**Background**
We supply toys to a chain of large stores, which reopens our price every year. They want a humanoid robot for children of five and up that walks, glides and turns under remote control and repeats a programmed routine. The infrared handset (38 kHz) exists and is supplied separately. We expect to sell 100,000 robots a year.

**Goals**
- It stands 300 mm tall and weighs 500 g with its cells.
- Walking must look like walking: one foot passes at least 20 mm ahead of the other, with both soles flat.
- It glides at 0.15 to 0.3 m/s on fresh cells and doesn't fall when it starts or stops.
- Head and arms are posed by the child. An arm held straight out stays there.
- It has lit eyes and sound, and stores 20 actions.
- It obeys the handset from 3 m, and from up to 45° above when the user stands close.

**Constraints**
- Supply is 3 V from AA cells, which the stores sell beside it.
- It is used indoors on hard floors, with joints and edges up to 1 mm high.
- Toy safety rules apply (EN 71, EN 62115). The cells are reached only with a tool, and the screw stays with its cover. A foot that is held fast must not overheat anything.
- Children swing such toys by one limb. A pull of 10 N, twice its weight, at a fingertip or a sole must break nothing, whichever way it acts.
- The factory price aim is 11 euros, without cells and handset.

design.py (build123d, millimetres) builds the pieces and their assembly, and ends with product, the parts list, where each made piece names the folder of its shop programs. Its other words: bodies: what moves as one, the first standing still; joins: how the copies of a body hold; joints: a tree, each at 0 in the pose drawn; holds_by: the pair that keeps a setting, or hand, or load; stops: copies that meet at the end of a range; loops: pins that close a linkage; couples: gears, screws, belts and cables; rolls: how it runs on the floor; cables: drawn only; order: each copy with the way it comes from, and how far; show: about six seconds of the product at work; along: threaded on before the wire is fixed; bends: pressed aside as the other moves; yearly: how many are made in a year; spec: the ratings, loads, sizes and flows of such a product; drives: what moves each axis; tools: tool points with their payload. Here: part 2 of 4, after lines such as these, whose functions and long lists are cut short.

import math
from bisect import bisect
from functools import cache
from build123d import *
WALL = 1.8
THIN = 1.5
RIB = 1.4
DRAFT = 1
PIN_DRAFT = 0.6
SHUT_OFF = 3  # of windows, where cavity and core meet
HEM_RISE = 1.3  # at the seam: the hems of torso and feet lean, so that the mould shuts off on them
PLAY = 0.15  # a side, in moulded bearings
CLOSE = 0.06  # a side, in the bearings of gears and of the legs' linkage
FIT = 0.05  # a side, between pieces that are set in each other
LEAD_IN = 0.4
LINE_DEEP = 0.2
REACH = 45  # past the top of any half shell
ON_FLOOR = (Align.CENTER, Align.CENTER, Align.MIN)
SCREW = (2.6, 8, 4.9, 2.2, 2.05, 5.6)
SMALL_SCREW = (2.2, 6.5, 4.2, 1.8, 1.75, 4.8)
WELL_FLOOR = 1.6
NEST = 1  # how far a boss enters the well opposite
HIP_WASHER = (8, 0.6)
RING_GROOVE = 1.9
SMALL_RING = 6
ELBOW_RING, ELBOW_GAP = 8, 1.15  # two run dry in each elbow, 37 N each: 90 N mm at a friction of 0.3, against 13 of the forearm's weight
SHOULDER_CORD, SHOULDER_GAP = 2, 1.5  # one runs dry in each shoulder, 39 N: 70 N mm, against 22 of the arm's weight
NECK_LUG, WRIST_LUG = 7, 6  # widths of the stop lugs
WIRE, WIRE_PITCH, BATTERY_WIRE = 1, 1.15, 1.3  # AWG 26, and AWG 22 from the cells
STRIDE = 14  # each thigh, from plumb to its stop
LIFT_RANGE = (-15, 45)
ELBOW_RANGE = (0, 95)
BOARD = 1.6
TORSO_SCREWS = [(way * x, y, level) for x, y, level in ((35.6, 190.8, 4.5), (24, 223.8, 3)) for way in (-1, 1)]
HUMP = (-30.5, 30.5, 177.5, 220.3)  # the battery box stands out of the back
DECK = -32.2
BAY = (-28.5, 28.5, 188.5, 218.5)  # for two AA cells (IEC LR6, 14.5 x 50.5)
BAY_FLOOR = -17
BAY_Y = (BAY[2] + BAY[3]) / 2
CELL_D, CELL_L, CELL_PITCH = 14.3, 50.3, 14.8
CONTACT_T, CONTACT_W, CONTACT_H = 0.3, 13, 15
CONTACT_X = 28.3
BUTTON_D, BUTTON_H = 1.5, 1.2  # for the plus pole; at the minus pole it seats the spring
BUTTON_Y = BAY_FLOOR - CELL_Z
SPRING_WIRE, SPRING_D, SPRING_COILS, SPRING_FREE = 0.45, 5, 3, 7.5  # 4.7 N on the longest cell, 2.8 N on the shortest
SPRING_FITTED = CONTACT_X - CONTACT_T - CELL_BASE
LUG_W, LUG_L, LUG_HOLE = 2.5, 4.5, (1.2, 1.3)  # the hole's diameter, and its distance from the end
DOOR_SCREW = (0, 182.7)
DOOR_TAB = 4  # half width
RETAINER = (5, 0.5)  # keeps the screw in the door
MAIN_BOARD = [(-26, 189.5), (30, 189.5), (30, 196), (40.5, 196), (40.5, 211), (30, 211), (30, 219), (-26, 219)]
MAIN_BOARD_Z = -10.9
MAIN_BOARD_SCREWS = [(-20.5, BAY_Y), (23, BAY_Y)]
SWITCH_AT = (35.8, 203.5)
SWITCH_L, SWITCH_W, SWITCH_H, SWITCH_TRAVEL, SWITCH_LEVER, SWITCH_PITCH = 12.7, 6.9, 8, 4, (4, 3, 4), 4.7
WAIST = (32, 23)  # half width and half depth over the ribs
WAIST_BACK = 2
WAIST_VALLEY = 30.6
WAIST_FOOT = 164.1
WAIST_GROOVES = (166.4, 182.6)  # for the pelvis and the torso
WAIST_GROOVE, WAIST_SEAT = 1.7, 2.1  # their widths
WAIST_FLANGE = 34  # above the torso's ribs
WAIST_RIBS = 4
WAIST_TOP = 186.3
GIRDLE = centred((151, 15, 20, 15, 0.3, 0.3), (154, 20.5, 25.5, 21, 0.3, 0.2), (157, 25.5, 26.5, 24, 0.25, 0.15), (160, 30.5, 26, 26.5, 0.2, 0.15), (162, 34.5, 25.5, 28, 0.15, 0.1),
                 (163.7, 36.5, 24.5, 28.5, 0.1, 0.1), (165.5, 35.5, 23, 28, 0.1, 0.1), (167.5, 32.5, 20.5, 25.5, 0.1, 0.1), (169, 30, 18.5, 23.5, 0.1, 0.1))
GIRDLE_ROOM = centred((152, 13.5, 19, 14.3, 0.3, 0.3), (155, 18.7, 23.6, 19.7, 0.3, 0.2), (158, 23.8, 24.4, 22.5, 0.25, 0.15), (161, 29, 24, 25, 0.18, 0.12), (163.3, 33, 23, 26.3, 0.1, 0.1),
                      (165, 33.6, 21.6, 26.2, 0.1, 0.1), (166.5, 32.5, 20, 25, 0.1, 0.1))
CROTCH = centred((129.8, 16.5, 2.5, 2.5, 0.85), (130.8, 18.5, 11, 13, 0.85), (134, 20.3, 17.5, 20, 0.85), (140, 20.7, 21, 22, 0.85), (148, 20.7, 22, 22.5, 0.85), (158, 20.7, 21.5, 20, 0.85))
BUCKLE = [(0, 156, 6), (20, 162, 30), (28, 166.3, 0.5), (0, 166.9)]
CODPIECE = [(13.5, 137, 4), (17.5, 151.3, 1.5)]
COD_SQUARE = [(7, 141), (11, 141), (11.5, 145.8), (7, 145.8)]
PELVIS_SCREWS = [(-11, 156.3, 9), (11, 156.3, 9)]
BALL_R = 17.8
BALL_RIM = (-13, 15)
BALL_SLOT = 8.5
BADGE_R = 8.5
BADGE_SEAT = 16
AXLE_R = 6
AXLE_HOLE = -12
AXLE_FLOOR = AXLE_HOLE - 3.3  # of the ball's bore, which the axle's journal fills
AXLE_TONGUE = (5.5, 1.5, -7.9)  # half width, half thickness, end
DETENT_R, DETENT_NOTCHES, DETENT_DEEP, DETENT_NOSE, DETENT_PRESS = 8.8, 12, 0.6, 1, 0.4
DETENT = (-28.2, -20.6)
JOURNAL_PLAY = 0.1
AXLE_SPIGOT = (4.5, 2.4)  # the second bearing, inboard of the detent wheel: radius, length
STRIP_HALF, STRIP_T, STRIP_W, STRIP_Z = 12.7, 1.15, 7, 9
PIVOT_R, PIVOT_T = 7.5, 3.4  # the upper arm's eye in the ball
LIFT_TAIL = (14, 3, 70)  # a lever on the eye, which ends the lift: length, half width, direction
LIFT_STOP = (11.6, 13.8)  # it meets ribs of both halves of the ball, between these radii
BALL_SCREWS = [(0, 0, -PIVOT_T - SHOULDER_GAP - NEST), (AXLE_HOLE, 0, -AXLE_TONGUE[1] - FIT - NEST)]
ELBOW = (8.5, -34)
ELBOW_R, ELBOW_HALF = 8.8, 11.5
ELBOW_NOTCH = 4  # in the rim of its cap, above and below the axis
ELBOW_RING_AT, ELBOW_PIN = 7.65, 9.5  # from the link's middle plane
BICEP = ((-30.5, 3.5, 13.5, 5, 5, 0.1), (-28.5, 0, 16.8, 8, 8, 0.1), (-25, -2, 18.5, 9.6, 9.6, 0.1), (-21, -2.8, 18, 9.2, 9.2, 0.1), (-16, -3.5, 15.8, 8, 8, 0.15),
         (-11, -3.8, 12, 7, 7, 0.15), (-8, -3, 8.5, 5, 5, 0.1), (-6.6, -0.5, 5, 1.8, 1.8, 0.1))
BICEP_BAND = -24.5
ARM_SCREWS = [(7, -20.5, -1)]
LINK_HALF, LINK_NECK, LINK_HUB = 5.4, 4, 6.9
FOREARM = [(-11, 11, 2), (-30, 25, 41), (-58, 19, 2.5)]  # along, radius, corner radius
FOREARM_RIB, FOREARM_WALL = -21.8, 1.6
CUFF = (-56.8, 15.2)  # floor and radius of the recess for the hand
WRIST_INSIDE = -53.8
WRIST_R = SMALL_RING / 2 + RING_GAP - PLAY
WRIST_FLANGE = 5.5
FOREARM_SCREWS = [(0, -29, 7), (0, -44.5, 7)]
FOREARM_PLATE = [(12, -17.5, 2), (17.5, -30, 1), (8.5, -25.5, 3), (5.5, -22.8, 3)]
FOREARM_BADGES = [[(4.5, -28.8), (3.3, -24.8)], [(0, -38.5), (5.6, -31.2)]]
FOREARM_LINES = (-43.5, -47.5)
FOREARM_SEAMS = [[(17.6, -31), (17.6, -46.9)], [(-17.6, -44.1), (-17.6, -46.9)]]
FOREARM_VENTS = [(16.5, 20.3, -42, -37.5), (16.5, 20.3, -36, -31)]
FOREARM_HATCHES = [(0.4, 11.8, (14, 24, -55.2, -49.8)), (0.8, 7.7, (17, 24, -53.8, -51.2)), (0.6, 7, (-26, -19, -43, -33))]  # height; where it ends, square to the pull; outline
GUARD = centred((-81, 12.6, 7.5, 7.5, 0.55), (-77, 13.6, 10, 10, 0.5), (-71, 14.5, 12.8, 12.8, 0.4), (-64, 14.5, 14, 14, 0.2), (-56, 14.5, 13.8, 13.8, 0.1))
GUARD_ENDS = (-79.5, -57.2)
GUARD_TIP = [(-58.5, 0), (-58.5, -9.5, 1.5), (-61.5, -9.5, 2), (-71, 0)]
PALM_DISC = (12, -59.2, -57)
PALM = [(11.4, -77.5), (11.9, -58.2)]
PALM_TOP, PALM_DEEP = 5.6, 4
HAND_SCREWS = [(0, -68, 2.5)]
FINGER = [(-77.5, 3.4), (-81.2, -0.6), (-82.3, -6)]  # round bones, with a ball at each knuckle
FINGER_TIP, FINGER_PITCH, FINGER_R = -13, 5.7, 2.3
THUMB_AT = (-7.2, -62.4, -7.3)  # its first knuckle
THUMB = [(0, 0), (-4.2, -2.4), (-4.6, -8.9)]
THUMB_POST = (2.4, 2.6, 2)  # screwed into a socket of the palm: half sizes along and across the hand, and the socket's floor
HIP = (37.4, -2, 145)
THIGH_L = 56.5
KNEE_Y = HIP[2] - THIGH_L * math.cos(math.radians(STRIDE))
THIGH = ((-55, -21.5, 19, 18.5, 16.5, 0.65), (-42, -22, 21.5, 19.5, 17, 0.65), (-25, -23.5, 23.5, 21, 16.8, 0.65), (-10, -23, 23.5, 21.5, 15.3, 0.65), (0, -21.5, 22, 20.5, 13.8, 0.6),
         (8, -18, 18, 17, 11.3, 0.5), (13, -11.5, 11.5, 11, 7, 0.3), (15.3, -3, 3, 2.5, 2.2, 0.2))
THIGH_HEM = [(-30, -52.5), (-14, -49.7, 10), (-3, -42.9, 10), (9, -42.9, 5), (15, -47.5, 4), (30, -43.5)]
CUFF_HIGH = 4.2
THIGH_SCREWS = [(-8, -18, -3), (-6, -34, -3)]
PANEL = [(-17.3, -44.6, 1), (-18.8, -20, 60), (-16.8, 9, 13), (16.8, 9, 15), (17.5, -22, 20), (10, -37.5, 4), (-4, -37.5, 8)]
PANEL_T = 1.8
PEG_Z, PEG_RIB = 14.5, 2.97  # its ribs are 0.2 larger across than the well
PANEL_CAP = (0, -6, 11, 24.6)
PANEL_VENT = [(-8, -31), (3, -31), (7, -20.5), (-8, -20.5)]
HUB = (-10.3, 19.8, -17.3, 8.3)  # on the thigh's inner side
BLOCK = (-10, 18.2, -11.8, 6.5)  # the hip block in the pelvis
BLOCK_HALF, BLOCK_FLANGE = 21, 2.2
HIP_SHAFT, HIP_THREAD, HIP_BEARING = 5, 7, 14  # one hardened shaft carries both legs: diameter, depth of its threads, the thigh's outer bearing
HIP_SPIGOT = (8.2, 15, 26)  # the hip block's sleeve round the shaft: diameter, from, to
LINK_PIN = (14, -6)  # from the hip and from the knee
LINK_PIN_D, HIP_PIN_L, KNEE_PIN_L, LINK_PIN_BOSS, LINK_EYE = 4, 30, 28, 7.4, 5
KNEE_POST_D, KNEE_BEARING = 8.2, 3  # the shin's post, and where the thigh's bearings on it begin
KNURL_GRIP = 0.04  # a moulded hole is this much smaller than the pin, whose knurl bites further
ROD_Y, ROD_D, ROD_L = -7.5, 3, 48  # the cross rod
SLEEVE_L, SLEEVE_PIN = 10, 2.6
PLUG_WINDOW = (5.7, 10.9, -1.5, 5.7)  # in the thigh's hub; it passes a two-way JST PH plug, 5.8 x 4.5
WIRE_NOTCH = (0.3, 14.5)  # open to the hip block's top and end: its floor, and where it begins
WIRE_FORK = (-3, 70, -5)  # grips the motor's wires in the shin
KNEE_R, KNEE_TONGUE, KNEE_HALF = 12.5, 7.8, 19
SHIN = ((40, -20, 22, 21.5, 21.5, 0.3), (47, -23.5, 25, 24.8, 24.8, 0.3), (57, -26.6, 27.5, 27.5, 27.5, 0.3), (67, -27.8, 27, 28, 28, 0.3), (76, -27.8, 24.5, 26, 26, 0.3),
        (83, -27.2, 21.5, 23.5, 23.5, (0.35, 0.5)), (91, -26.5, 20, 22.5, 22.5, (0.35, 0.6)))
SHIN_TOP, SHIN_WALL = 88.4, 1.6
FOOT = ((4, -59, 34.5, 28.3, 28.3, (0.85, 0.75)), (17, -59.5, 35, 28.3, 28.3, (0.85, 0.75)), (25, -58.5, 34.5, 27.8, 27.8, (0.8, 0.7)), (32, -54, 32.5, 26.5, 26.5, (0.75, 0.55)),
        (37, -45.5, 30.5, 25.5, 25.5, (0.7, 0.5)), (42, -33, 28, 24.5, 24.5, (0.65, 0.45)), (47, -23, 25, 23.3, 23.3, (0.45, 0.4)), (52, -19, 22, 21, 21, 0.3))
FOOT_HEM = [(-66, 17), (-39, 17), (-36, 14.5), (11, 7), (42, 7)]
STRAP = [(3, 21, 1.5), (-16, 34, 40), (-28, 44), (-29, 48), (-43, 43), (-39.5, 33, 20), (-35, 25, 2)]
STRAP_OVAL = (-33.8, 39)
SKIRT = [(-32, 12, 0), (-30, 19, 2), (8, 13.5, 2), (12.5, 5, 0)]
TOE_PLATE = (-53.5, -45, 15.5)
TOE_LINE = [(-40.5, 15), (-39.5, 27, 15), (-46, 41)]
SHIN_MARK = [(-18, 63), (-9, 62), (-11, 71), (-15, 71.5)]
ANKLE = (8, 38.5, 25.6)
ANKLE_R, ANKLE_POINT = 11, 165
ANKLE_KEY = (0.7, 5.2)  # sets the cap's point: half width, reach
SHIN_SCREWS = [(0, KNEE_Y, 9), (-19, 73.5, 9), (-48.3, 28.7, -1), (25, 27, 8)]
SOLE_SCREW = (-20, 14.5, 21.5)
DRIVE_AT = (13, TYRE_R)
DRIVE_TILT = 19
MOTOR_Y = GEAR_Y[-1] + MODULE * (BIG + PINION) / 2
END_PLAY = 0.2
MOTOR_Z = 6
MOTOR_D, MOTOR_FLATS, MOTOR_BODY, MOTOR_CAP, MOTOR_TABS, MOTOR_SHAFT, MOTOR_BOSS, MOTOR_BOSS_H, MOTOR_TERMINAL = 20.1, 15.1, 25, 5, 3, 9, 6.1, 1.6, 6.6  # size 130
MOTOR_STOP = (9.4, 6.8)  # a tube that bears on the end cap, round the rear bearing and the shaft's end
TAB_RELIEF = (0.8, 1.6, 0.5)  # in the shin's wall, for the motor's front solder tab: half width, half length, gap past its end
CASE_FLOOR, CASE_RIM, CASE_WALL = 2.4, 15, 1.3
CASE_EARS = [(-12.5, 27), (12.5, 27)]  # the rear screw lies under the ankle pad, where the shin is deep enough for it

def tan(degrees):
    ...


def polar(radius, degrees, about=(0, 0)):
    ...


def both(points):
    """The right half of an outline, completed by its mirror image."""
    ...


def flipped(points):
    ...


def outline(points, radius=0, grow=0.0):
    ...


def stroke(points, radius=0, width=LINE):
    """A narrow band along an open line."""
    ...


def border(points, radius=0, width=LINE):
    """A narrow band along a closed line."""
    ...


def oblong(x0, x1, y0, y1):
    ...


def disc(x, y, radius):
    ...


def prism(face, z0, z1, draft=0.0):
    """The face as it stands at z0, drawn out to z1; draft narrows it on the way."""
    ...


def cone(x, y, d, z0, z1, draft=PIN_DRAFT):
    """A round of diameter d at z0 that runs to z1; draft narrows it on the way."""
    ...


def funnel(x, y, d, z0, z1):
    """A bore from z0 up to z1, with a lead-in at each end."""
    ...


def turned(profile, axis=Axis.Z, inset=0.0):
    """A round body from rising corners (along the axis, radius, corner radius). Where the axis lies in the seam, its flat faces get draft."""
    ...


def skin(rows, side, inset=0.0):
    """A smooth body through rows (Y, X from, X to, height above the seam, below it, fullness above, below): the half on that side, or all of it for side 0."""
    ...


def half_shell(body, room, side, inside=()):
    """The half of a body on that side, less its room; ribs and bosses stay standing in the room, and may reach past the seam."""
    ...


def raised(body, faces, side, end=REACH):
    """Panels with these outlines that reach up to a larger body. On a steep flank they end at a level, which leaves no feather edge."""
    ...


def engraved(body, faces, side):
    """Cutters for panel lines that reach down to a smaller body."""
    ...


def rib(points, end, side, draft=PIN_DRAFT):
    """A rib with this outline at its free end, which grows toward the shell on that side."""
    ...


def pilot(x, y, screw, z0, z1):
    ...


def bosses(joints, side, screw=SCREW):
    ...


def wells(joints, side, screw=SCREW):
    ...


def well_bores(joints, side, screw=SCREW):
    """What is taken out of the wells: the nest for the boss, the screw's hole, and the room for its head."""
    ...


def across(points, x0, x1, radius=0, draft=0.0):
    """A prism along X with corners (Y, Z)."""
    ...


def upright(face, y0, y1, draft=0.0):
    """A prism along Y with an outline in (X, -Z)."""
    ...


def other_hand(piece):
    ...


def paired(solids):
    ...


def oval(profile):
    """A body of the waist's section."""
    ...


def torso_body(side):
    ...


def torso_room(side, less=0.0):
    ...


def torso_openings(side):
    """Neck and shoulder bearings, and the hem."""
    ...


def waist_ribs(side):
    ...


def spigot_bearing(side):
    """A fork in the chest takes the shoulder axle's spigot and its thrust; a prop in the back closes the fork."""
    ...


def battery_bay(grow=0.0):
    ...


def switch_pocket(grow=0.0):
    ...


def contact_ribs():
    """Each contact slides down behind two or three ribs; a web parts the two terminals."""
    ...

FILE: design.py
@cache
def make_back():
    x, y = SWITCH_AT
    hump = prism(outline(oblong(*HUMP), 2), -20, DECK, DRAFT)
    hood = prism(outline(oblong(-DOOR_TAB - 2.2, DOOR_TAB + 2.2, HUMP[3] + 0.05, HUMP[3] + 5), 1), -20, DECK - WALL, DRAFT)
    box = prism(outline(oblong(*BAY), 0.8, 1.7), DECK - 3, BAY_FLOOR + 1.6, PIN_DRAFT)
    posts = [cone(px, py, SMALL_SCREW[5], MAIN_BOARD_Z, BAY_FLOOR + 1, -DRAFT) for px, py in MAIN_BOARD_SCREWS]
    nut_boss = cone(*DOOR_SCREW, 8.4, DECK + WALL + 2.4, -REACH, -DRAFT)
    with BuildPart() as back:
        add(half_shell(torso_body(-1).fuse(hump, hood), torso_room(-1), -1, [*wells(TORSO_SCREWS, -1), *waist_ribs(-1), *paired([spigot_bearing(-1)]), box, nut_boss, switch_pocket(THIN)]))
        add(posts)
        add([*torso_openings(-1), *well_bores(TORSO_SCREWS, -1), battery_bay().cut(*contact_ribs()), switch_pocket()], mode=Mode.SUBTRACT)
        with BuildSketch(Plane.XY.offset(BAY_FLOOR + 2)):
            with Locations(*[(0.5 - CONTACT_X, lug_y) for lug_y in terminal_lugs()]):
                Rectangle(1.1, LUG_W + 0.6)
        extrude(amount=-2.1, mode=Mode.SUBTRACT)
        with BuildSketch(Plane.XY.offset(MAIN_BOARD_Z - SWITCH_H)):
            with Locations(SWITCH_AT):
                Rectangle(SWITCH_LEVER[1] + 1, SWITCH_LEVER[0] + SWITCH_TRAVEL + 1)
        extrude(amount=-3, mode=Mode.SUBTRACT)
        with BuildSketch(Plane.XY.offset(DECK + WALL)):
            with Locations(DOOR_SCREW):
                RegularPolygon(5.1 / 2, 6, major_radius=False)  # ISO 4032 M2.5, 5 across flats
        extrude(amount=3, mode=Mode.SUBTRACT)
        add([cone(*DOOR_SCREW, 2.8, DECK - 1, DECK + 3, 0), *[pilot(px, py, SMALL_SCREW, MAIN_BOARD_Z + 0.1, BAY_FLOOR + 0.6) for px, py in MAIN_BOARD_SCREWS]], mode=Mode.SUBTRACT)
        add(prism(outline(oblong(-DOOR_TAB - PLAY, DOOR_TAB + PLAY, BAY[3] - 1, HUMP[3] + 0.1)), DECK + 1.7, DECK - FIT), mode=Mode.SUBTRACT)  # slot for the door's tab
    return back.part


def terminal_lugs():
    return [BAY_Y + way * CELL_PITCH / 2 - (CONTACT_W - LUG_W) / 2 for way in (-1, 1)]


def make_battery_door():
    x0, x1, y0, y1 = HUMP
    with BuildPart() as door:
        with BuildSketch(Plane.XY.offset(DECK)):
            add(outline(oblong(x0 + 0.3, x1 - 0.3, y0 + 0.3, y1 - 0.2), 2))
        extrude(amount=-WALL, taper=3)
        with BuildSketch(Plane.XY.offset(DECK)):
            add(outline(oblong(-DOOR_TAB, DOOR_TAB, BAY[3] - 0.8, y1 + 2.3), 0.6))
        extrude(amount=THIN)
        with BuildSketch(Plane.XY.offset(DECK - WALL)):
            with Locations((0, BAY_Y)), GridLocations(1, 3, 1, 4):
                SlotOverall(20, 1.2)  # finger grip
        extrude(amount=-0.5)
        add([cone(*DOOR_SCREW, 2.8, DECK + 1, DECK - 3, 0), retainer_recess()], mode=Mode.SUBTRACT)
    return door.part


def retainer_recess(grow=0.0):
    return cone(*DOOR_SCREW, RETAINER[0] + 0.4 + 2 * grow, DECK + 1, DECK - RETAINER[1] - grow, 0)


def contact_outline(buttons, lug):
    """The flat plate, its foot on X."""
    x0, x1 = buttons[0] - CONTACT_W / 2, buttons[-1] + CONTACT_W / 2
    end = [(x1 - LUG_W, 0), (x1 - LUG_W, -LUG_L), (x1, -LUG_L)] if lug else [(x1, 0)]
    return [(x0, 0), *end, (x1, CONTACT_H), (x0, CONTACT_H)]


def contact(buttons, lug):
    with BuildPart() as plate:
        with BuildSketch():
            Polygon(*contact_outline(buttons, lug), align=None)
            if lug:
                with Locations((buttons[-1] + (CONTACT_W - LUG_W) / 2, LUG_HOLE[1] - LUG_L)):
                    Circle(LUG_HOLE[0] / 2, mode=Mode.SUBTRACT)
        extrude(amount=CONTACT_T)
        for level, mode in ((CONTACT_T, Mode.ADD), (0, Mode.SUBTRACT)):
            with Locations(*[(x, BUTTON_Y, level) for x in buttons]):
                Cone(BUTTON_D / 2 + BUTTON_H, BUTTON_D / 2, BUTTON_H, align=ON_FLOOR, mode=mode)
    return plate.part


def make_battery_terminal():
    return contact([0], lug=True)


def make_battery_bridge():
    return contact([-CELL_PITCH / 2, CELL_PITCH / 2], lug=False)


def make_battery_spring():
    with BuildPart() as spring:
        with BuildSketch():
            Circle(SPRING_D / 2)
            Circle(SPRING_D / 2 - SPRING_WIRE, mode=Mode.SUBTRACT)
        extrude(amount=SPRING_FITTED)
    return spring.part


def make_main_board():
    with BuildPart() as board:
        with BuildSketch():
            add(outline(MAIN_BOARD, 1.5))
            with Locations(*MAIN_BOARD_SCREWS):
                Circle(1.2, mode=Mode.SUBTRACT)
            with Locations(SWITCH_AT), GridLocations(1, SWITCH_PITCH, 1, 3):
                Circle(0.8, mode=Mode.SUBTRACT)
        extrude(amount=BOARD)
    return board.part


def make_switch_body():
    with BuildPart() as body:
        Box(SWITCH_L, SWITCH_W, SWITCH_H, align=ON_FLOOR)
        with Locations((0, 0, SWITCH_H)):
            Box(SWITCH_LEVER[0] + SWITCH_TRAVEL + 0.2, SWITCH_LEVER[1] + 0.2, 2, mode=Mode.SUBTRACT)
        with Locations((0, 0, -1.2)), GridLocations(SWITCH_PITCH, 1, 3, 1):
            Box(1.2, 0.4, 4)
    return body.part


def make_switch_lever():
    with BuildPart() as lever:
        with Locations((-SWITCH_TRAVEL / 2, 0, SWITCH_H - 0.95)):
            Box(SWITCH_LEVER[0], SWITCH_LEVER[1], SWITCH_LEVER[2] + 0.95, align=ON_FLOOR)
    return lever.part


def make_cell():
    with BuildPart() as cell:
        Cylinder(CELL_D / 2, CELL_L - 1.2, align=ON_FLOOR)
        chamfer(cell.edges().filter_by(GeomType.CIRCLE), 0.45)
        Cylinder(2.55, CELL_L, align=ON_FLOOR)
    return cell.part


def make_detent_strip():
    with BuildPart() as strip:
        with BuildSketch():
            Rectangle(2 * STRIP_HALF, STRIP_T, align=(Align.CENTER, Align.MIN))
            with Locations((0, DETENT_R - DETENT_DEEP - DETENT_PRESS + DETENT_NOSE - STRIP_Z)):
                Circle(DETENT_NOSE)
            with Locations((0, STRIP_T)):
                Rectangle(4, 1, align=(Align.CENTER, Align.MIN), mode=Mode.SUBTRACT)
        extrude(amount=STRIP_W / 2, both=True)
    return strip.part


# ---- Waist and pelvis

def waist_bore(reach=3.0):
    """A web across it keeps the ring from being squeezed out of its seats."""
    web = upright(outline(oblong(-40, 40, WAIST_BACK - 0.75, WAIST_BACK + 0.75)), WAIST_FOOT - 4, WAIST_TOP - 2, PIN_DRAFT)
    ends = [(WAIST_FOOT - 3, WAIST_VALLEY - 1.8), (WAIST_TOP + reach, WAIST_VALLEY - 1.4 + (reach - 3) * tan(DRAFT))]
    return Solid.make_loft([Wire.make_ellipse(r, r * WAIST[1] / WAIST[0], Plane((0, y, -WAIST_BACK), x_dir=(1, 0, 0), z_dir=(0, 1, 0))) for y, r in ends]) - web


def make_waist():
    low, high = WAIST_GROOVES[0] + WAIST_GROOVE / 2, WAIST_GROOVES[1] - WAIST_SEAT / 2
    pitch, r = (high - low) / WAIST_RIBS, WAIST[0]
    profile = [(WAIST_FOOT, r - 0.3), (low - WAIST_GROOVE, r - 0.3), (low - WAIST_GROOVE, WAIST_VALLEY), (low, WAIST_VALLEY)]
    for k in range(WAIST_RIBS):
        profile += [(low + k * pitch + 0.6, r, 1.4), (low + (k + 1) * pitch - 0.6, r, 1.4), (low + (k + 1) * pitch, WAIST_VALLEY)]
    profile += [(high + WAIST_SEAT, WAIST_VALLEY), (high + WAIST_SEAT, WAIST_FLANGE), (WAIST_TOP - 0.6, WAIST_FLANGE, 0.8)]
    with BuildPart() as waist:
        add(oval(profile))
        add(waist_bore(), mode=Mode.SUBTRACT)
    return waist.part


def pelvis_room(side, less=0.0):
    deck = prism(outline(oblong(-45, 45, WAIST_GROOVES[0] - 0.5 + less, 175)), side * 30, -2 * side, PIN_DRAFT)
    return skin(GIRDLE_ROOM, side, -less).cut(Pos(0, -0.3) * deck).fuse(skin(CROTCH, side, WALL - less))


def pelvis_openings():
    """The waist's seat, and the windows for the hip block."""
    y, half = WAIST_GROOVES[0], WAIST_GROOVE / 2
    seat = oval([(WAIST_FOOT - 0.1, WAIST[0] - 0.1), (y - half + 0.1, WAIST[0] - 0.1), (y - half + 0.1, WAIST_VALLEY + PLAY), (y + half - 0.1, WAIST_VALLEY + PLAY), (y + half - 0.1, WAIST[0] + 0.3), (y + 3, WAIST[0] + 0.3)])
    front, back, low, high = -HIP[1] - BLOCK[0] + FIT, -HIP[1] - BLOCK[1] - FIT, HIP[2] + BLOCK[2] - FIT, HIP[2] + BLOCK[3] + FIT
    window = across([(low, back, 4), (low - 0.15, 0), (low, front, 4), (high, front, 4), (high + 0.15, 0), (high, back, 4)], -BLOCK_HALF - 0.5, BLOCK_HALF + 0.5)
    return [seat, window]


def pelvis_shell(side, inside, panels=()):
    """Two ribs take the flanges of the hip block between them."""
    end = -HIP[1] - BLOCK[side < 0] + side * FIT
    forks = paired([rib(oblong(BLOCK_FLANGE + PLAY, BLOCK_FLANGE + PLAY + RIB, HIP[2] - 7, HIP[2] + 2), end, side)])
    return half_shell(skin(GIRDLE, side).fuse(skin(CROTCH, side), *panels), pelvis_room(side), side, [*inside, *forks]).cut(*pelvis_openings())


@cache
def make_pelvis_front():
    panels = [*raised(skin(GIRDLE, 1, -0.6), [outline(both(BUCKLE))], 1), *raised(skin(CROTCH, 1, -1.2), [outline(both(CODPIECE))], 1)]
    lines = [border(points, 0.6) for points in (COD_SQUARE, flipped(COD_SQUARE))] + [stroke([(-16, 148.5), (16, 148.5)])]
    with BuildPart() as pelvis:
        add(pelvis_shell(1, bosses(PELVIS_SCREWS, 1), panels))
        add(engraved(skin(CROTCH, 1, LINE_DEEP - 1.2), lines, 1), mode=Mode.SUBTRACT)
    return pelvis.part


@cache
def make_pelvis_back():
    with BuildPart() as pelvis:
        add(pelvis_shell(-1, wells(PELVIS_SCREWS, -1)))
        add(well_bores(PELVIS_SCREWS, -1), mode=Mode.SUBTRACT)
    return pelvis.part


HIP_END = HIP[0] + HIP_BEARING + WELL_FLOOR + 0.25
HIP_PIN_Z = HIP[0] + LINK_EYE / 2 + 0.5 - HIP_PIN_L


def hip_block(pegs):
    """Half of the block in the pelvis, with a sleeve for the hip shaft and a boss for the link's pin. The left half has the pegs, the right half their holes."""
    x0, x1, y0, y1 = BLOCK
    floor, grip = BLOCK_HALF - WALL, (LINK_PIN_D - KNURL_GRIP) / 2
    (spigot, start, end), bore, (x, y), r = HIP_SPIGOT, HIP_SHAFT / 2 + FIT, LINK_PIN, LINK_PIN_BOSS / 2
    with BuildPart() as block:
        with BuildSketch():
            add(outline(oblong(*BLOCK), 4))
        extrude(amount=BLOCK_HALF, taper=PIN_DRAFT)
        with BuildSketch():
            add(outline(oblong(x0 - 3.2, x1 + 3.2, y0 + 4.5, y1 - 4.5), 1))
        extrude(amount=BLOCK_FLANGE)
        with BuildSketch():
            add(outline(oblong(*BLOCK), 4, -THIN))
        extrude(amount=floor, taper=PIN_DRAFT, mode=Mode.SUBTRACT)
        add(prism(outline(oblong(-3, x1 - 1, ROD_Y + 3, ROD_Y + 4.4)), floor + 0.5, 0, PIN_DRAFT))  # upper bearing of the sleeve
        add(prism(outline([(x - r, y0 + 0.8), (x + 1, y0 + 0.8), (x1 - 0.8, y - 2), (x1 - 0.8, y + r), (x - r, y + r, r)]), floor + 0.5, HIP_PIN_Z - THIN, PIN_DRAFT))
        add(turned([(start, spigot / 2 - 0.1), (floor, spigot / 2), (BLOCK_HALF + 2.5, spigot / 2), (end - LEAD_IN, spigot / 2 - 0.05), (end, spigot / 2 - LEAD_IN)]))
        add(turned([(start - 0.1, bore + LEAD_IN), (start + LEAD_IN, bore + 0.04), (floor, bore), (BLOCK_HALF + 1, bore), (end - LEAD_IN, bore + 0.04), (end + 0.1, bore + LEAD_IN)]), mode=Mode.SUBTRACT)
        add(turned([(HIP_PIN_Z, grip), (HIP_PIN_Z + 5.5, grip), (BLOCK_HALF - LEAD_IN, grip + 0.05), (BLOCK_HALF + 0.1, grip + LEAD_IN)], Axis((*LINK_PIN, 0), (0, 0, 1))), mode=Mode.SUBTRACT)
        with BuildSketch(Plane.XY.offset(floor)):
            with Locations((0, ROD_Y + 0.1)):
                SlotOverall(7.4, ROD_D + 0.6)
        extrude(amount=WALL, mode=Mode.SUBTRACT)
        add([turned([(y0 - 1, SLEEVE_PIN / 2 + CLOSE), (ROD_Y + 5, SLEEVE_PIN / 2 + CLOSE)], Axis.Y), wire_notch()], mode=Mode.SUBTRACT)
        with BuildSketch():
            with Locations((x0 - 1.4, (y0 + y1) / 2), (x1 + 1.4, (y0 + y1) / 2)):
                Circle(0.9 if pegs else 0.95)
        extrude(amount=-2 if pegs else BLOCK_FLANGE, mode=Mode.ADD if pegs else Mode.SUBTRACT)
    return block.part


def wire_notch():
    """The motor's lead is laid in from above."""
    (x0, x1, *_), (floor, start) = PLUG_WINDOW, WIRE_NOTCH
    return prism(outline(oblong(x0, x1, floor, BLOCK[3] + 3), 1.5), start, BLOCK_HALF + 1, -SHUT_OFF)


def make_hip_block_left():
    return hip_block(pegs=True)


def make_hip_block_right():
    return other_hand(hip_block(pegs=False))


def make_rod_sleeve():
    with BuildPart() as sleeve:
        add(turned([(-SLEEVE_L / 2, 2.55), (0, 2.65), (SLEEVE_L / 2, 2.55)]))
        add(turned([(-4.2, SLEEVE_PIN / 2), (4.2, SLEEVE_PIN / 2)], Axis.Y))
        Cylinder((ROD_D - KNURL_GRIP) / 2, SLEEVE_L, mode=Mode.SUBTRACT)
    return sleeve.part

# ---- Arm

def ball_body(inset=0.0):
    y, r = BALL_RIM
    profile = [(y + 0.6, r, 2), (-5.5, BALL_R, 17), (BALL_R - 0.4, BALL_R, BALL_R - 1.1)]
    return turned(profile, Axis.Y, inset)


def ball_openings():
    """The slot in which the upper arm lifts, and the hole for the shoulder axle."""
    low, high = LIFT_RANGE
    slot = [polar(9, 170 + low), polar(26, 257 + low), polar(40, 305), polar(26, 320 + high), polar(9, 60 + high)]
    with BuildPart() as way:
        extrude(outline(slot, 4), BALL_SLOT, both=True)
        fillet(way.faces().filter_by(Plane.XY).edges(), 3.5)
    return [way.part - ball_body(3.5), turned([(-BALL_R - 2, AXLE_R + FIT), (AXLE_FLOOR, AXLE_R + FIT)], Axis.X)]


def ball_line(side):
    return engraved(ball_body(LINE_DEEP), [stroke([(7.5, 18), (11, 2, 30), (10.5, -9.5, 4), (-17, -10.8)])], side)


def lift_stops(side):
    """Ribs that lead the tail's push straight into the wall."""
    _, half, angle = LIFT_TAIL
    return [Rot(0, 0, angle + end) * rib(oblong(*LIFT_STOP, *sorted((way * (half + FIT), way * BALL_R))), 0.1 * side, side) for end, way in zip(LIFT_RANGE, (-1, 1))]


@cache
def make_shoulder_front_left():
    seats = [cone(0, 0, 9, PIVOT_T + FIT, REACH, -PIN_DRAFT), cone(AXLE_HOLE, 0, 8, AXLE_TONGUE[1] + FIT, REACH, -PIN_DRAFT)]
    pad = cone(0, 0, 2 * BADGE_R + 3, BADGE_SEAT - THIN, REACH, -DRAFT)
    with BuildPart() as ball:
        add(half_shell(ball_body(), ball_body(THIN), 1, [*seats, *lift_stops(1), pad]))
        add([cone(x, y, SCREW[5] + 0.1, PIVOT_T + 0.5, level) for x, y, level in BALL_SCREWS])
        add([*ball_openings(), *ball_line(1), cone(0, 0, 2 * BADGE_R + 0.2, BADGE_SEAT, REACH, -DRAFT)], mode=Mode.SUBTRACT)
        add([pilot(x, y, SCREW, level - 0.1, deep) for (x, y, level), deep in zip(BALL_SCREWS, (2.6, 9))], mode=Mode.SUBTRACT)
        add(badge_socket(), mode=Mode.SUBTRACT)
    return ball.part


def badge_socket(grow=0.0):
    """For the button's peg."""
    return cone(0, 0, 5 + 2 * grow, BADGE_SEAT + 1, PIVOT_T + 2.4 - grow)


@cache
def make_shoulder_back_left():
    ring_seat = cone(0, 0, SMALL_RING + 2 * SHOULDER_CORD + 0.4, -PIVOT_T - SHOULDER_GAP, -REACH, -PIN_DRAFT)
    with BuildPart() as ball:
        add(half_shell(ball_body(), ball_body(THIN), -1, [ring_seat, wells(BALL_SCREWS, -1)[1], *lift_stops(-1)]))
        add([*ball_openings(), *ball_line(-1)], mode=Mode.SUBTRACT)
        add([*well_bores(BALL_SCREWS, -1), prism(outline(oblong(AXLE_HOLE - 4, AXLE_HOLE - 1.5, -2.4, 2.4)), BALL_SCREWS[1][2], 0)], mode=Mode.SUBTRACT)
    return ball.part


def make_shoulder_front_right():
    return other_hand(make_shoulder_front_left())


def make_shoulder_back_right():
    return other_hand(make_shoulder_back_left())


def make_shoulder_button():
    with BuildPart() as button:
        with BuildSketch(Plane.XZ):
            add(outline([(0, 2), (1.2, 2), (1.3, -3.5), (2.2, -3.5), (2.42, -3.2), (2.46, 0), (2.5, 1.6), (5, 1.2), (6.4, 0), (BADGE_R, 0), (BADGE_R - 0.05, 0.6), (6.2, 2.8, 0.4), (5.5, 2.8), (5.3, 2.6),
                         (4.6, 3.4, 1.5), (0, 3.8)]))
        revolve(axis=Axis.Z)
    return button.part


def make_shoulder_axle():
    """Z along the shoulder's axis, Y ahead: spigot, detent wheel, journal, and the tongue that the ball is screwed over."""
    z0, z1 = DETENT
    shoulder = AXLE_FLOOR - JOURNAL_PLAY
    (half, thick, end), (spigot, length) = AXLE_TONGUE, AXLE_SPIGOT
    with BuildPart() as axle:
        with BuildSketch(Plane.XY.offset(z0)):
            Circle(DETENT_R)
            with PolarLocations(DETENT_R - DETENT_DEEP + DETENT_NOSE + FIT, DETENT_NOTCHES, start_angle=180 / DETENT_NOTCHES):
                Circle(DETENT_NOSE + FIT, mode=Mode.SUBTRACT)
        extrude(amount=z1 - z0)
        add(cone(0, 0, 2 * AXLE_R, z1, shoulder))
        add(prism(outline(oblong(-half, half, -thick, thick)), shoulder - 0.1, end, PIN_DRAFT) & upright(outline([(-7, 20), (-7, -end, 3), (7, -end, 3), (7, 20)]), -3, 3))
        add(cone(0, 0, 2 * DETENT_R - 5, z0, z1 - 2, DRAFT), mode=Mode.SUBTRACT)
        add(turned([(z0 - length, spigot - LEAD_IN), (z0 - length + LEAD_IN, spigot), (z1 - 1, spigot + 0.1)]))
        add(cone(0, 0, 2 * (spigot - RIB), z0 - length, shoulder - WALL), mode=Mode.SUBTRACT)
        add(axle_hole(), mode=Mode.SUBTRACT)
    return axle.part


def axle_hole(reach=3.0):
    return Solid.make_cylinder(SCREW[5] / 2 + 0.1, 2 + reach, Plane((0, -2, AXLE_HOLE), z_dir=(0, 1, 0)))


ELBOW_AXIS = Axis((*ELBOW, 0), (1, 0, 0))


def upper_arm_room(side, less=0.0):
    """On each side of the link's hub, a bearing with a groove for its friction ring."""
    wide, pin, groove, cheek = ELBOW_R - 1.6 + less, ELBOW_RING / 2 + PLAY, ELBOW_RING / 2 + ELBOW_GAP, LINK_HALF + 0.35
    near, far = (ELBOW_RING_AT + way * RING_GROOVE / 2 for way in (-1, 1))
    half = [(cheek, wide), (cheek, pin), (near, pin), (near, groove), (far, groove), (far, pin), (ELBOW_PIN + 0.3, pin)]
    barrel = turned([*flipped(half), *half], ELBOW_AXIS)
    return barrel.fuse(skin(BICEP, side, THIN - less) - rib(oblong(-10, 30, -40, ELBOW[1] + ELBOW_R - 0.4 - less), -2 * side, side))


def elbow_slot():
    """Its ends stop the elbow link."""
    low, high = (180 - angle for angle in ELBOW_RANGE)
    gap, far = LINK_NECK + FIT, ELBOW_R + 3
    ends = [polar(far, low, polar(gap, low + 90)), polar(gap, low + 90), polar(gap, high - 90), polar(far, high, polar(gap, high - 90)), polar(2 * far, (low + high) / 2)]
    return Pos(*ELBOW) * across(ends, -LINK_HALF - 0.25, LINK_HALF + 0.25)


def upper_arm(side, inside):
    (length, half, angle), top = LIFT_TAIL, side * PIVOT_T
    tail = Rot(0, 0, angle) * prism(outline(oblong(0, length, -half, half), 0.4), 0, top, PIN_DRAFT)
    eye = cone(0, 0, 2 * PIVOT_R, 0, top) + tail + prism(outline([(-2.5, -9), (7, -9), (5, -4), (-2.5, -4)]), 0, top, PIN_DRAFT)
    barrel = turned([(-ELBOW_HALF, ELBOW_R, 1), (ELBOW_HALF - 2.5, ELBOW_R), (ELBOW_HALF - 2.2, ELBOW_R - 0.3), (ELBOW_HALF - 1.9, ELBOW_R), (ELBOW_HALF + 0.3, ELBOW_R - 0.5, 1.5), (ELBOW_HALF + 0.7, 5),
                     (ELBOW_HALF + 1.1, 4.6)], ELBOW_AXIS)
    band = raised(skin(BICEP, side, -0.4), [outline(oblong(-6, 23, BICEP_BAND - 1.6, BICEP_BAND))], side)
    shell = half_shell(skin(BICEP, side).fuse(*band).fuse(barrel, eye), upper_arm_room(side), side, inside)
    notches = [Pos(*ELBOW) * prism(outline(oblong(ELBOW_HALF - 1.4, ELBOW_HALF + 2, y - 0.7, y + 0.7)), side * 6.2, side * 10) for y in (-ELBOW_NOTCH, ELBOW_NOTCH)]
    return shell.cut(elbow_slot(), cone(0, 0, SCREW[5] + 0.1 + 2 * PLAY, -5, 5, 0), *notches)


@cache
def make_upper_arm_front_left():
    with BuildPart() as arm:
        add(upper_arm(1, bosses(ARM_SCREWS, 1)))
    return arm.part


@cache
def make_upper_arm_back_left():
    with BuildPart() as arm:
        add(upper_arm(-1, wells(ARM_SCREWS, -1)))
        add(well_bores(ARM_SCREWS, -1), mode=Mode.SUBTRACT)
    return arm.part


def make_upper_arm_front_right():
    return other_hand(make_upper_arm_front_left())


def make_upper_arm_back_right():
    return other_hand(make_upper_arm_back_left())


def make_elbow_link():
    """Z along the elbow's axis. Its head is trapped between the forearm's end wall and a rib."""
    wall, tail = FOREARM[0][0] - WALL - 0.15, FOREARM_RIB + 0.85
    shape = both([(LINK_NECK, FOREARM_RIB - 1.5), (LINK_NECK, tail), (LINK_NECK + 1.8, tail), (LINK_NECK + 1.8, wall), (LINK_NECK, wall), (LINK_NECK, 0)])
    with BuildPart() as link:
        for way in (1, -1):
            add(prism(outline(shape) + disc(0, 0, LINK_HUB), 0, way * LINK_HALF, PIN_DRAFT))
            add(prism(outline(oblong(-2.5, 2.5, FOREARM_RIB, -LINK_HUB - 0.3), 1), way * (LINK_HALF + 0.1), way * 0.8, DRAFT), mode=Mode.SUBTRACT)
            add(cone(0, 0, 2 * LINK_HUB - 2.8, way * (LINK_HALF + 0.1), way * 0.8, DRAFT), mode=Mode.SUBTRACT)
            add(turned([(0.5, ELBOW_RING / 2 + 0.07), (ELBOW_PIN - 0.3, ELBOW_RING / 2 - 0.01), (ELBOW_PIN, ELBOW_RING / 2 - 0.35)], Axis((0, 0, 0), (0, 0, way))))
        add(turned([(-10, 2.6), (0, 2.45), (10, 2.6)]), mode=Mode.SUBTRACT)
    return link.part


def forearm_body(inset=0.0):
    return turned(FOREARM[::-1], Axis.Y, inset)


def forearm_room(less=0.0):
    (y0, r0, _), (y1, r1, round_off), _ = FOREARM
    return turned([(WRIST_INSIDE - less + 0.7, 20 - FOREARM_WALL + less, 1), (y1, r1 - FOREARM_WALL + less, round_off - 2), (y0 - WALL + less, r0 - 0.7 + less, 1)], Axis.Y)


def forearm_openings():
    """The cuff with the wrist bearing, and the seat of the elbow link."""
    cuff = turned([(CUFF[0] - 4, CUFF[1]), (CUFF[0] + 0.05, CUFF[1]), (CUFF[0] + 0.05, WRIST_R + PLAY), (WRIST_INSIDE + 1, WRIST_R + PLAY)], Axis.Y)
    half, deep = LINK_HALF + FIT, LINK_NECK + FIT
    return [cuff, upright(outline([(half, deep), (half + 0.1, 0), (half, -deep), (-half, -deep), (-half - 0.1, 0), (-half, deep)]), FOREARM_RIB - 2, FOREARM[0][0] + 2)]


def forearm(side, inside, panels=()):
    rings = [prism(outline(oblong(-reach, reach, y - 0.15, y + 0.15)), -0.3 * side, side * 26, -PIN_DRAFT) for y, reach in zip(FOREARM_LINES, (18, 26))][side < 0:]
    body = forearm_body().fuse(*panels, *(pad for high, end, hatch in FOREARM_HATCHES for pad in raised(forearm_body(-high), [outline(oblong(*hatch), 0.4)], side, end)))
    shell = half_shell(body, forearm_room(), side, [*inside, rib(oblong(-9, 9, FOREARM_RIB - RIB / 2, FOREARM_RIB + RIB / 2), 0, side)])
    marks = [stroke(line, width=0.3) for line in FOREARM_SEAMS] if side > 0 else [border(oblong(*vent), 0.6, 0.3) for vent in FOREARM_VENTS]
    return shell.cut(*forearm_openings(), *Compound(rings).cut(forearm_body(LINE_DEEP)).solids()).cut(*engraved(forearm_body(LINE_DEEP), marks, side))


@cache
def make_forearm_top_left():
    panels = [*raised(forearm_body(-0.8), [outline(both(FOREARM_PLATE))], 1), *raised(forearm_body(-0.4), [outline(both(badge), 0.6) for badge in FOREARM_BADGES], 1)]
    with BuildPart() as top:
        add(forearm(1, bosses(FOREARM_SCREWS, 1), panels))
    return top.part


@cache
def make_forearm_bottom_left():
    stops = paired([rib(oblong(WRIST_FLANGE + 0.5, WRIST_FLANGE + 3, WRIST_INSIDE - 1, WRIST_INSIDE + 2), -WRIST_LUG / 2 - FIT, -1)])
    with BuildPart() as bottom:
        add(forearm(-1, [*wells(FOREARM_SCREWS, -1), *stops]))
        add(well_bores(FOREARM_SCREWS, -1), mode=Mode.SUBTRACT)
    return bottom.part


def make_forearm_top_right():
    return other_hand(make_forearm_top_left())


def make_forearm_bottom_right():
    return other_hand(make_forearm_bottom_left())


def finger_places():
    return [(k - 1.5) * FINGER_PITCH for k in range(4)]


def limb(joints, radius, knuckle):
    """Round bones from joint to joint, with a knuckle at each."""
    joints = [Vector(joint) for joint in joints]
    bones = [Solid.make_cylinder(radius, (b - a).length, Plane(a, z_dir=b - a)) for a, b in zip(joints, joints[1:])]
    return [*bones, *(Pos(joint) * Rot(50, 35, 20) * Solid.make_sphere(knuckle) for joint in joints)]


def wrist_bore(reach=0.0):
    """The stem's core."""
    return turned([(PALM_DISC[2] - 0.3, 1.4), (WRIST_INSIDE + 3, 1.6), (WRIST_INSIDE + 4 + reach, 1.6)], Axis.Y)


def thumb_socket(grow=0.0):
    (x, y, _), (along, across_hand, floor) = THUMB_AT, THUMB_POST
    return prism(outline(oblong(x - across_hand, x + across_hand, y - along, y + along), 0.6, FIT + grow), floor + grow, -PALM_DEEP - 1, -PIN_DRAFT)


def palm_room(less=0.0):
    return prism(outline(both(PALM), 1.5, less - 1.6), PALM_TOP + 4, WALL - PALM_DEEP - less, 6)


@cache
def make_hand_left():
    r, y0, y1 = PALM_DISC
    groove = (CUFF[0] + WRIST_INSIDE) / 2
    flange = WRIST_INSIDE + PLAY
    (tx, ty, _), (along, across_hand, floor) = THUMB_AT, THUMB_POST
    seat = floor + WELL_FLOOR
    with BuildPart() as hand:
        extrude(outline(both(PALM)), -PALM_DEEP, taper=10)
        fillet(hand.edges().group_by(Axis.Z)[0].filter_by(lambda edge: edge.center().Y < y0 - 1), 2)
        add(prism(outline(both(PALM)), 0, PALM_TOP, DRAFT))
        chamfer(hand.edges().group_by(Axis.Z)[-1].filter_by(Axis.X, reverse=True), 1.2)
        add(turned([(y0 + 0.4, r), (y1, r), (y1, WRIST_R), (groove - RING_GROOVE / 2, WRIST_R), (groove - RING_GROOVE / 2, SMALL_RING / 2), (groove + RING_GROOVE / 2, SMALL_RING / 2),
                    (groove + RING_GROOVE / 2, WRIST_R), (flange, WRIST_R), (flange, WRIST_FLANGE), (flange + 1.5, WRIST_FLANGE)], Axis.Y))
        add(across(oblong(flange + 0.25, flange + 1.45, -WRIST_LUG / 2, WRIST_LUG / 2), -WRIST_FLANGE - 2.5, -WRIST_FLANGE + 2))  # stop lug
        for x in finger_places():
            add(limb([(x, y, z) for y, z in FINGER], FINGER_R, FINGER_R + 0.2))
            add(turned([(0, FINGER_R + 0.05), (FINGER[-1][1] - FINGER_TIP + FINGER_R, FINGER_R - 0.1, FINGER_R - 0.9)], Axis((x, *FINGER[-1]), (0, 0, -1))))
        add(palm_room().cut(*wells(HAND_SCREWS, -1, SMALL_SCREW), rib(oblong(-r, tx + across_hand + RIB + 0.4, ty - along - RIB - 0.2, y1), seat, -1)), mode=Mode.SUBTRACT)
        add([wrist_bore(), thumb_socket(), *well_bores(HAND_SCREWS, -1, SMALL_SCREW)], mode=Mode.SUBTRACT)
        add([cone(tx, ty, SMALL_SCREW[0] + 2 * PLAY, floor - 1, seat + 1, 0), cone(tx, ty, SMALL_SCREW[2] + 0.5, seat, PALM_TOP + 1, -DRAFT)], mode=Mode.SUBTRACT)
    return hand.part


def guard_trim():
    """Cuts both ends of the guard, and its corners at the knuckles."""
    y0, y1 = GUARD_ENDS
    return [across([(-71, -1), (-71, 0), (y0 + 2.5, 4.5, 2), (y0 + 0.1, 5.2, 1), (y0, 16), (y0 - 4, 16), (y0 - 4, -1)], -17, 17), across([(y1 - 0.2, -1), (y1, 16), (y1 + 3, 16), (y1 + 3, -1)], -17, 17)]


@cache
def make_hand_guard_left():
    edge = GUARD[-1][1]
    with BuildPart() as guard:
        add(half_shell(skin(GUARD, 1), skin(GUARD, 1, THIN), 1, bosses(HAND_SCREWS, 1, SMALL_SCREW)))
        add(guard_trim(), mode=Mode.SUBTRACT)
        add(across(GUARD_TIP, edge - 1, edge + 3) & prism(outline(oblong(edge + 0.05, edge + THIN - 0.05, -80, -50)), 0, -12, PIN_DRAFT))
        add(engraved(skin(GUARD, 1, LINE_DEEP), [stroke([(way * 11, -58), (way * 7.5, -68, 20), (way * 7.5, -78)]) for way in (-1, 1)], 1), mode=Mode.SUBTRACT)
    return guard.part


def make_hand_right():
    return other_hand(make_hand_left())


def make_hand_guard_right():
    return other_hand(make_hand_guard_left())


def thumb_pilot(reach=0.0):
    end = THUMB_POST[2] - THUMB_AT[2]
    return turned([(end - SMALL_SCREW[1], SMALL_SCREW[4] / 2 - 0.03), (end, SMALL_SCREW[4] / 2 + 0.05), (end + 1 + reach, SMALL_SCREW[4] / 2 + 0.05)], Axis.X)


def make_thumb():
    """X along its post, toward the back of the hand."""
    along, across_hand, floor = THUMB_POST
    with BuildPart() as thumb:
        add(limb([(x, y, 0) for x, y in THUMB], FINGER_R, FINGER_R + 0.2))
        add(across(oblong(-along, along, -across_hand, across_hand), 0.8, floor - THUMB_AT[2], 0.9))
        chamfer(thumb.faces().sort_by(Axis.X)[-1].edges(), 0.3)
        add(thumb_pilot(), mode=Mode.SUBTRACT)
    return thumb.part


# ---- Leg

HUB_FACE = BLOCK_HALF + 0.2 - HIP[0]


def thigh_body(side, inset=0.0):
    """The thigh down to its hem, with the knee's tongue and, on the inner half, the hub."""
    above = prism(outline([*THIGH_HEM, (30, 25), (-30, 25)], grow=-inset), -3 * side, side * 30, PIN_DRAFT)
    body = skin(THIGH, side, inset)
    if not inset:
        cuff = [*((x, y - 3) for x, y, *r in THIGH_HEM), *((x, y + CUFF_HIGH, *r) for x, y, *r in reversed(THIGH_HEM))]
        body = body.fuse(*raised(skin(THIGH, side, -1.2), [outline(cuff)], side))
    tongue = [(-KNEE_R, 18), (-KNEE_R, -KNEE_R, KNEE_R - 0.1), (3, -KNEE_R, 1), (7.5, -1, 4), (7.5, 18)]
    inner = [(inset - KNEE_R, 18), (inset - KNEE_R, -5.6, 6), (-7.5, -8.2), (-9, -14), (18.2, -14), (18.2, 18)]
    parts = [Pos(0, -THIGH_L) * prism(outline(inner if inset else tongue), -2 * side, side * (KNEE_TONGUE - min(inset, inset * 0.9)), PIN_DRAFT)]
    if side < 0:
        hub = prism(outline(oblong(*HUB), 12.5, 0.2 - inset), -5, HUB_FACE + inset, DRAFT)
        parts.append(hub if inset else hub.fillet(1.9, hub.faces().sort_by(Axis.Z)[0].edges()))
    return (body & above).fuse(*parts)


def thigh(side, inside):
    """With the knee's bearing, and a rib that guides the link."""
    bearing = cone(0, -THIGH_L, 11.4, KNEE_BEARING * side, side * (KNEE_TONGUE - 0.5), -DRAFT)
    guide = rib(oblong(LINK_PIN[0] - 4, LINK_PIN[0] + 3, -30 - RIB / 2, -30 + RIB / 2), 1.8 * side, side)
    low, high = sorted((KNEE_BEARING * side, KNEE_TONGUE * side))
    post = KNEE_POST_D + 2 * (SHIN_SCREWS[0][2] + NEST - low - LEAD_IN) * tan(PIN_DRAFT)
    shell = half_shell(thigh_body(side), thigh_body(side, WALL), side, [*inside, guide]).fuse(bearing)
    return shell.cut(funnel(0, -THIGH_L, post + 2 * CLOSE, low, high))


def hip_well(grow=0.0):
    return cone(0, 0, HIP_WASHER[0] + 0.8 + 2 * grow, HIP_BEARING + WELL_FLOOR - grow, REACH, -DRAFT)


@cache
def make_thigh_outer_left():
    with BuildPart() as outer:
        add(thigh(1, [*wells(THIGH_SCREWS, 1), hip_well(WELL_FLOOR), cone(0, 0, HIP_SHAFT + 3.2, HIP_BEARING - 2, HIP_BEARING + 1, -DRAFT)]))
        add([*well_bores(THIGH_SCREWS, 1), hip_well(), funnel(0, 0, HIP_SHAFT + 2 * CLOSE, HIP_BEARING - 2, HIP_BEARING + WELL_FLOOR)], mode=Mode.SUBTRACT)
    return outer.part


@cache
def make_thigh_inner_left():
    pin = Vector(*LINK_PIN)
    pin_angle = math.degrees(math.atan2(pin.Y, pin.X))
    swing = STRIDE - math.degrees((PLAY - FIT) / pin.length)
    with BuildPart() as inner:
        add(thigh(-1, bosses(THIGH_SCREWS, -1)))
        with BuildSketch(Plane.XY.offset(HUB_FACE - 0.1)):
            Circle(HIP_SPIGOT[0] / 2 + CLOSE)
            with Locations((0, ROD_Y)):
                Circle(ROD_D / 2 + 0.1)
            SlotArc(Edge.make_circle(pin.length, start_angle=pin_angle - swing, end_angle=pin_angle + swing), LINK_PIN_D + 2 * PLAY)  # its ends stop the stride
            add(outline(oblong(*PLUG_WINDOW), 1))
        extrude(amount=WALL + 2, mode=Mode.SUBTRACT)
    return inner.part


def panel_cap(inset=0.0):
    x, y, r, top = PANEL_CAP
    return turned([(17, r + 0.3), (top, r, 1.6)], Axis((x, y, 0), (0, 0, 1)), inset)


def panel_peg(x, y):
    """Six crush ribs hold it in a screw well of the thigh, so that the panel can be prised off."""
    ribs = [Pos(x, y) * Rot(0, 0, 60 * k + 15) * prism(outline([(2.3, -0.6), (PEG_RIB, 0), (2.3, 0.6)]), PEG_Z + 0.6, REACH - 1, -PIN_DRAFT) for k in range(6)]
    return cone(x, y, 5.3, PEG_Z, REACH, -PIN_DRAFT).fuse(*ribs) - cone(x, y, 3.2, PEG_Z - 0.5, REACH + 1)


@cache
def make_thigh_panel_left():
    vent = raised(skin(THIGH, 1, -PANEL_T - 1), [outline(PANEL_VENT, 1.2)], 1)
    slats = engraved(skin(THIGH, 1, -PANEL_T - 0.3), [stroke([(-5.5, y), (2, y)], width=1.2) for y in (-24, -27.5)], 1)
    pegs = [panel_peg(x, y) for x, y, level in THIGH_SCREWS]
    with BuildPart() as panel:
        add(raised(skin(THIGH, 1, -PANEL_T), [outline(PANEL, grow=0.2)], 1))
        add([*vent, panel_cap()])
        add(skin(THIGH, 1, -FIT).fuse(panel_cap(THIN)).cut(*pegs), mode=Mode.SUBTRACT)
        add(slats, mode=Mode.SUBTRACT)
    return panel.part


def make_thigh_outer_right():
    return other_hand(make_thigh_outer_left())


def make_thigh_inner_right():
    return other_hand(make_thigh_inner_left())


def make_thigh_panel_right():
    return other_hand(make_thigh_panel_left())


def make_leg_link():
    with BuildPart() as link:
        with BuildSketch():
            with Locations((0, -THIGH_L / 2)):
                Rectangle(4.6, THIGH_L)
        extrude(amount=1.5, both=True)
        with Locations((0, 0), (0, -THIGH_L)):
            Cylinder(4, LINK_EYE)
        add([funnel(0, y, LINK_PIN_D + 2 * CLOSE, -LINK_EYE / 2, LINK_EYE / 2) for y in (0, -THIGH_L)], mode=Mode.SUBTRACT)
    return link.part


DRIVE = Pos(*DRIVE_AT) * Rot(0, 0, DRIVE_TILT)
KNEE_POST = (LINK_PIN[0], KNEE_Y + LINK_PIN[1])


def shin_body(side, inset=0.0):
    """Shin and foot in one, with the knee's cheek and the pad for the ankle cap."""
    below = prism(outline(oblong(-40, 40, 30, SHIN_TOP + 0.15 - inset)), -3 * side, side * 35, PIN_DRAFT)
    shin, foot = skin(SHIN, side, inset), skin(FOOT, side, inset)
    cheek = [(2, KNEE_R + 0.2), (KNEE_HALF, KNEE_R - 0.1, 4)] + [(KNEE_HALF, 7), (KNEE_HALF + 0.7, 6.6)] * (not inset)
    if not inset:
        shin = shin.fuse(*raised(skin(SHIN, side, -0.6), [outline(oblong(-35, 35, SHIN_TOP - 3.2, SHIN_TOP + 1.5))], side),
                         *raised(skin(SHIN, side, -0.9), [outline(oblong(16, 22, 53, 62), 1.5)], side))
        foot = foot.fuse(*raised(skin(FOOT, side, -1), [outline(STRAP), outline(SKIRT)], side), *toe_plates(side))
    return (shin & below).fuse(foot).fuse(turned(cheek, Axis((0, KNEE_Y, 0), (0, 0, side)), inset), cone(*ANKLE[:2], 2 * (ANKLE_R - 0.3 - inset), side * (ANKLE[2] + 0.1 - inset), 15 * side, -3))


def shin_openings(side):
    """The foot's hem, and the slot for the thigh's tongue and the link."""
    hem = prism(outline([*FOOT_HEM, (42, 0), (-66, 0)], grow=HEM_RISE), -side, side * 31, SHUT_OFF)
    return [hem, prism(outline(oblong(-KNEE_R - 0.9, LINK_PIN[0] + 4.4, KNEE_Y - 6, KNEE_Y + 15)), -side, side * (KNEE_TONGUE + 2 * PLAY), SHUT_OFF)]


def sole_pilot(side, low=0.0):
    x, y, z = SOLE_SCREW
    return turned([(y - 1 - low, SCREW[4] / 2 + 0.05), (y, SCREW[4] / 2 + 0.05), (y + 8, SCREW[4] / 2 - 0.03)], Axis((x, 0, side * z), (0, 1, 0)))


def toe_plates(side):
    """A plate on the toe cap, with slats on the outer side."""
    def pad(x0, x1, far, high):
        plan = outline([(x0 - 0.2, side), (x0, -side * far, 0.5), (x1, -side * far, 0.5), (x1 + 0.2, side)])
        return upright(plan, 26, 45) & skin(FOOT, side, -high)

    x0, x1, far = TOE_PLATE
    slats = [(x0 + 1.3 + 2.1 * k, x0 + 2.5 + 2.1 * k) for k in range(3)] if side > 0 else [(x0 + 1.6, x1 - 1.6)]
    return [pad(x0, x1, far, 0.4), *(pad(*slat, far - 3, 0.8) for slat in slats)]


def ankle_seat(side):
    """For the cap's rim, peg and key."""
    (x, y, z), (half, reach) = ANKLE, ANKLE_KEY
    keyway = Pos(x, y) * Rot(0, 0, ANKLE_POINT) * prism(outline(oblong(0, reach + 0.1, -half - 0.1, half + 0.1)), 22 * side, (z + 1) * side)
    return [turned([(22, 4), (z, 4), (z, ANKLE_R + PLAY), (30, ANKLE_R + 0.3)], Axis((x, y, 0), (0, 0, side))), keyway]


def shin(side, inside):
    x, y, z = SOLE_SCREW
    beam = rib(oblong(x - SCREW[5] / 2, x + SCREW[5] / 2, y + 0.03, y + 7.5), side * (z - SCREW[5] / 2), side)
    shell = half_shell(shin_body(side), shin_body(side, SHIN_WALL), side, [*inside, beam]).cut(*shin_openings(side), sole_pilot(side), *ankle_seat(side))
    lines = [*engraved(skin(SHIN, side, LINE_DEEP), [border(SHIN_MARK, 1.5), stroke([(3, 81), (-8, 83, 20), (-19, 83.8)])], side), *engraved(skin(FOOT, side, LINE_DEEP), [stroke(TOE_LINE)], side),
             *engraved(skin(FOOT, side, LINE_DEEP - 1), [Pos(*STRAP_OVAL) * Rot(0, 0, 30) * border(oblong(-3.8, 3.8, -1.3, 1.3), 1.25)], side)]
    return shell.cut(*lines)


def drive_spot(x, y):
    return tuple((DRIVE * Pos(x, y)).position)[:2]


def knee_socket(side, bore):
    """For the link's pin, which stops on a shoulder."""
    mouth, end = KNEE_TONGUE + 0.6, KNEE_PIN_L / 2 + 0.2 * (side < 0)
    hole = [(mouth - 0.1, bore / 2 + LEAD_IN), (mouth + LEAD_IN, bore / 2), (end, bore / 2), (end, 1.4), (REACH + 1, 1.1)]
    return cone(*KNEE_POST, LINK_PIN_BOSS, side * mouth, side * REACH, -PIN_DRAFT) - turned(hole, Axis((*KNEE_POST, 0), (0, 0, side)))


@cache
def make_shin_outer_left():
    top = CASE_RIM + THIN
    mounts = bosses([(*drive_spot(*ear), top) for ear in CASE_EARS], 1)
    prop = DRIVE * rib(oblong(-5, 5, MOTOR_Y - RIB / 2, MOTOR_Y + RIB / 2), top + FIT, 1)
    with BuildPart() as outer:
        add(shin(1, [*bosses(SHIN_SCREWS, 1), *mounts, prop, knee_socket(1, LINK_PIN_D - KNURL_GRIP)]))
        add(pilot(*drive_spot(*CASE_EARS[1]), SCREW, top - 0.1, ANKLE[2] + 0.1 - SHIN_WALL), mode=Mode.SUBTRACT)  # round to its end, through the pad's flank
    return outer.part

@cache
def make_shin_inner_left():
    x, y, z = WIRE_FORK
    grip = (WIRE_PITCH + WIRE) / 2
    fork = rib(oblong(x - 3.5, x + 3.5, y - RIB / 2, y + RIB / 2), z + 2.5, -1) - prism(outline(oblong(x - grip, x + grip, y - 3, y + 3)), z - 1.5, z + 3)
    cap = MOTOR_Z - MOTOR_BODY - END_PLAY
    backstop = cone(*drive_spot(0, MOTOR_Y), MOTOR_STOP[0], cap, -REACH, -DRAFT) - cone(*drive_spot(0, MOTOR_Y), MOTOR_STOP[1], cap + 0.1, -REACH - 1)
    wide, long, gap = TAB_RELIEF
    relief = DRIVE * Pos(-MOTOR_TERMINAL, MOTOR_Y) * prism(outline(oblong(-wide, wide, -long, long), 0.7), cap, MOTOR_Z - MOTOR_BODY - MOTOR_TABS - gap, DRAFT)
    toe_web = Pos(*SHIN_SCREWS[2][:2]) * Rot(0, 0, 120) * rib(oblong(3, 8, -1.6, 1.6), 0, -1)  # ties the well to the toe cap
    with BuildPart() as inner:
        add(shin(-1, [*wells(SHIN_SCREWS[1:], -1), toe_web, knee_socket(-1, LINK_PIN_D + 2 * FIT), backstop, fork]))
        x, y, level = SHIN_SCREWS[0]
        add(cone(x, y, KNEE_POST_D, level + NEST, 1 - KNEE_HALF, -PIN_DRAFT))  # the knee's pivot
        add([*well_bores(SHIN_SCREWS, -1), relief], mode=Mode.SUBTRACT)
    return inner.part


def make_shin_outer_right():
    return other_hand(make_shin_outer_left())


def make_shin_inner_right():
    return other_hand(make_shin_inner_left())


def make_ankle_cap():
    with BuildPart() as cap:
        with BuildSketch(Plane.XZ):
            add(outline([(0, 2.6), (2.7, 2.6), (2.8, -2.6), (3.7, -2.6), (3.94, -2.3), (3.96, 0), (4.05, 2.6), (6.5, 2.6), (ANKLE_R - 1.6, 0.8, 1), (ANKLE_R - 1.5, 0), (ANKLE_R, 0), (ANKLE_R - 0.2, 2.2, 2.5),
                         (7.6, 4.2), (7.2, 5, 0.5), (5.6, 5), (5.2, 4.1), (0, 4.3)]))
        revolve(axis=Axis.Z)
        add(prism(outline([(0, ANKLE_R + 3, 0.8), (-5, ANKLE_R - 2.2), (0, ANKLE_R - 1.2), (5, ANKLE_R - 2.2)]), 0, 2, 12))  # the point toward the toe
        add(prism(outline(oblong(-ANKLE_KEY[0], ANKLE_KEY[0], 3.4, ANKLE_KEY[1])), -1.8, 2.7))
    return cap.part
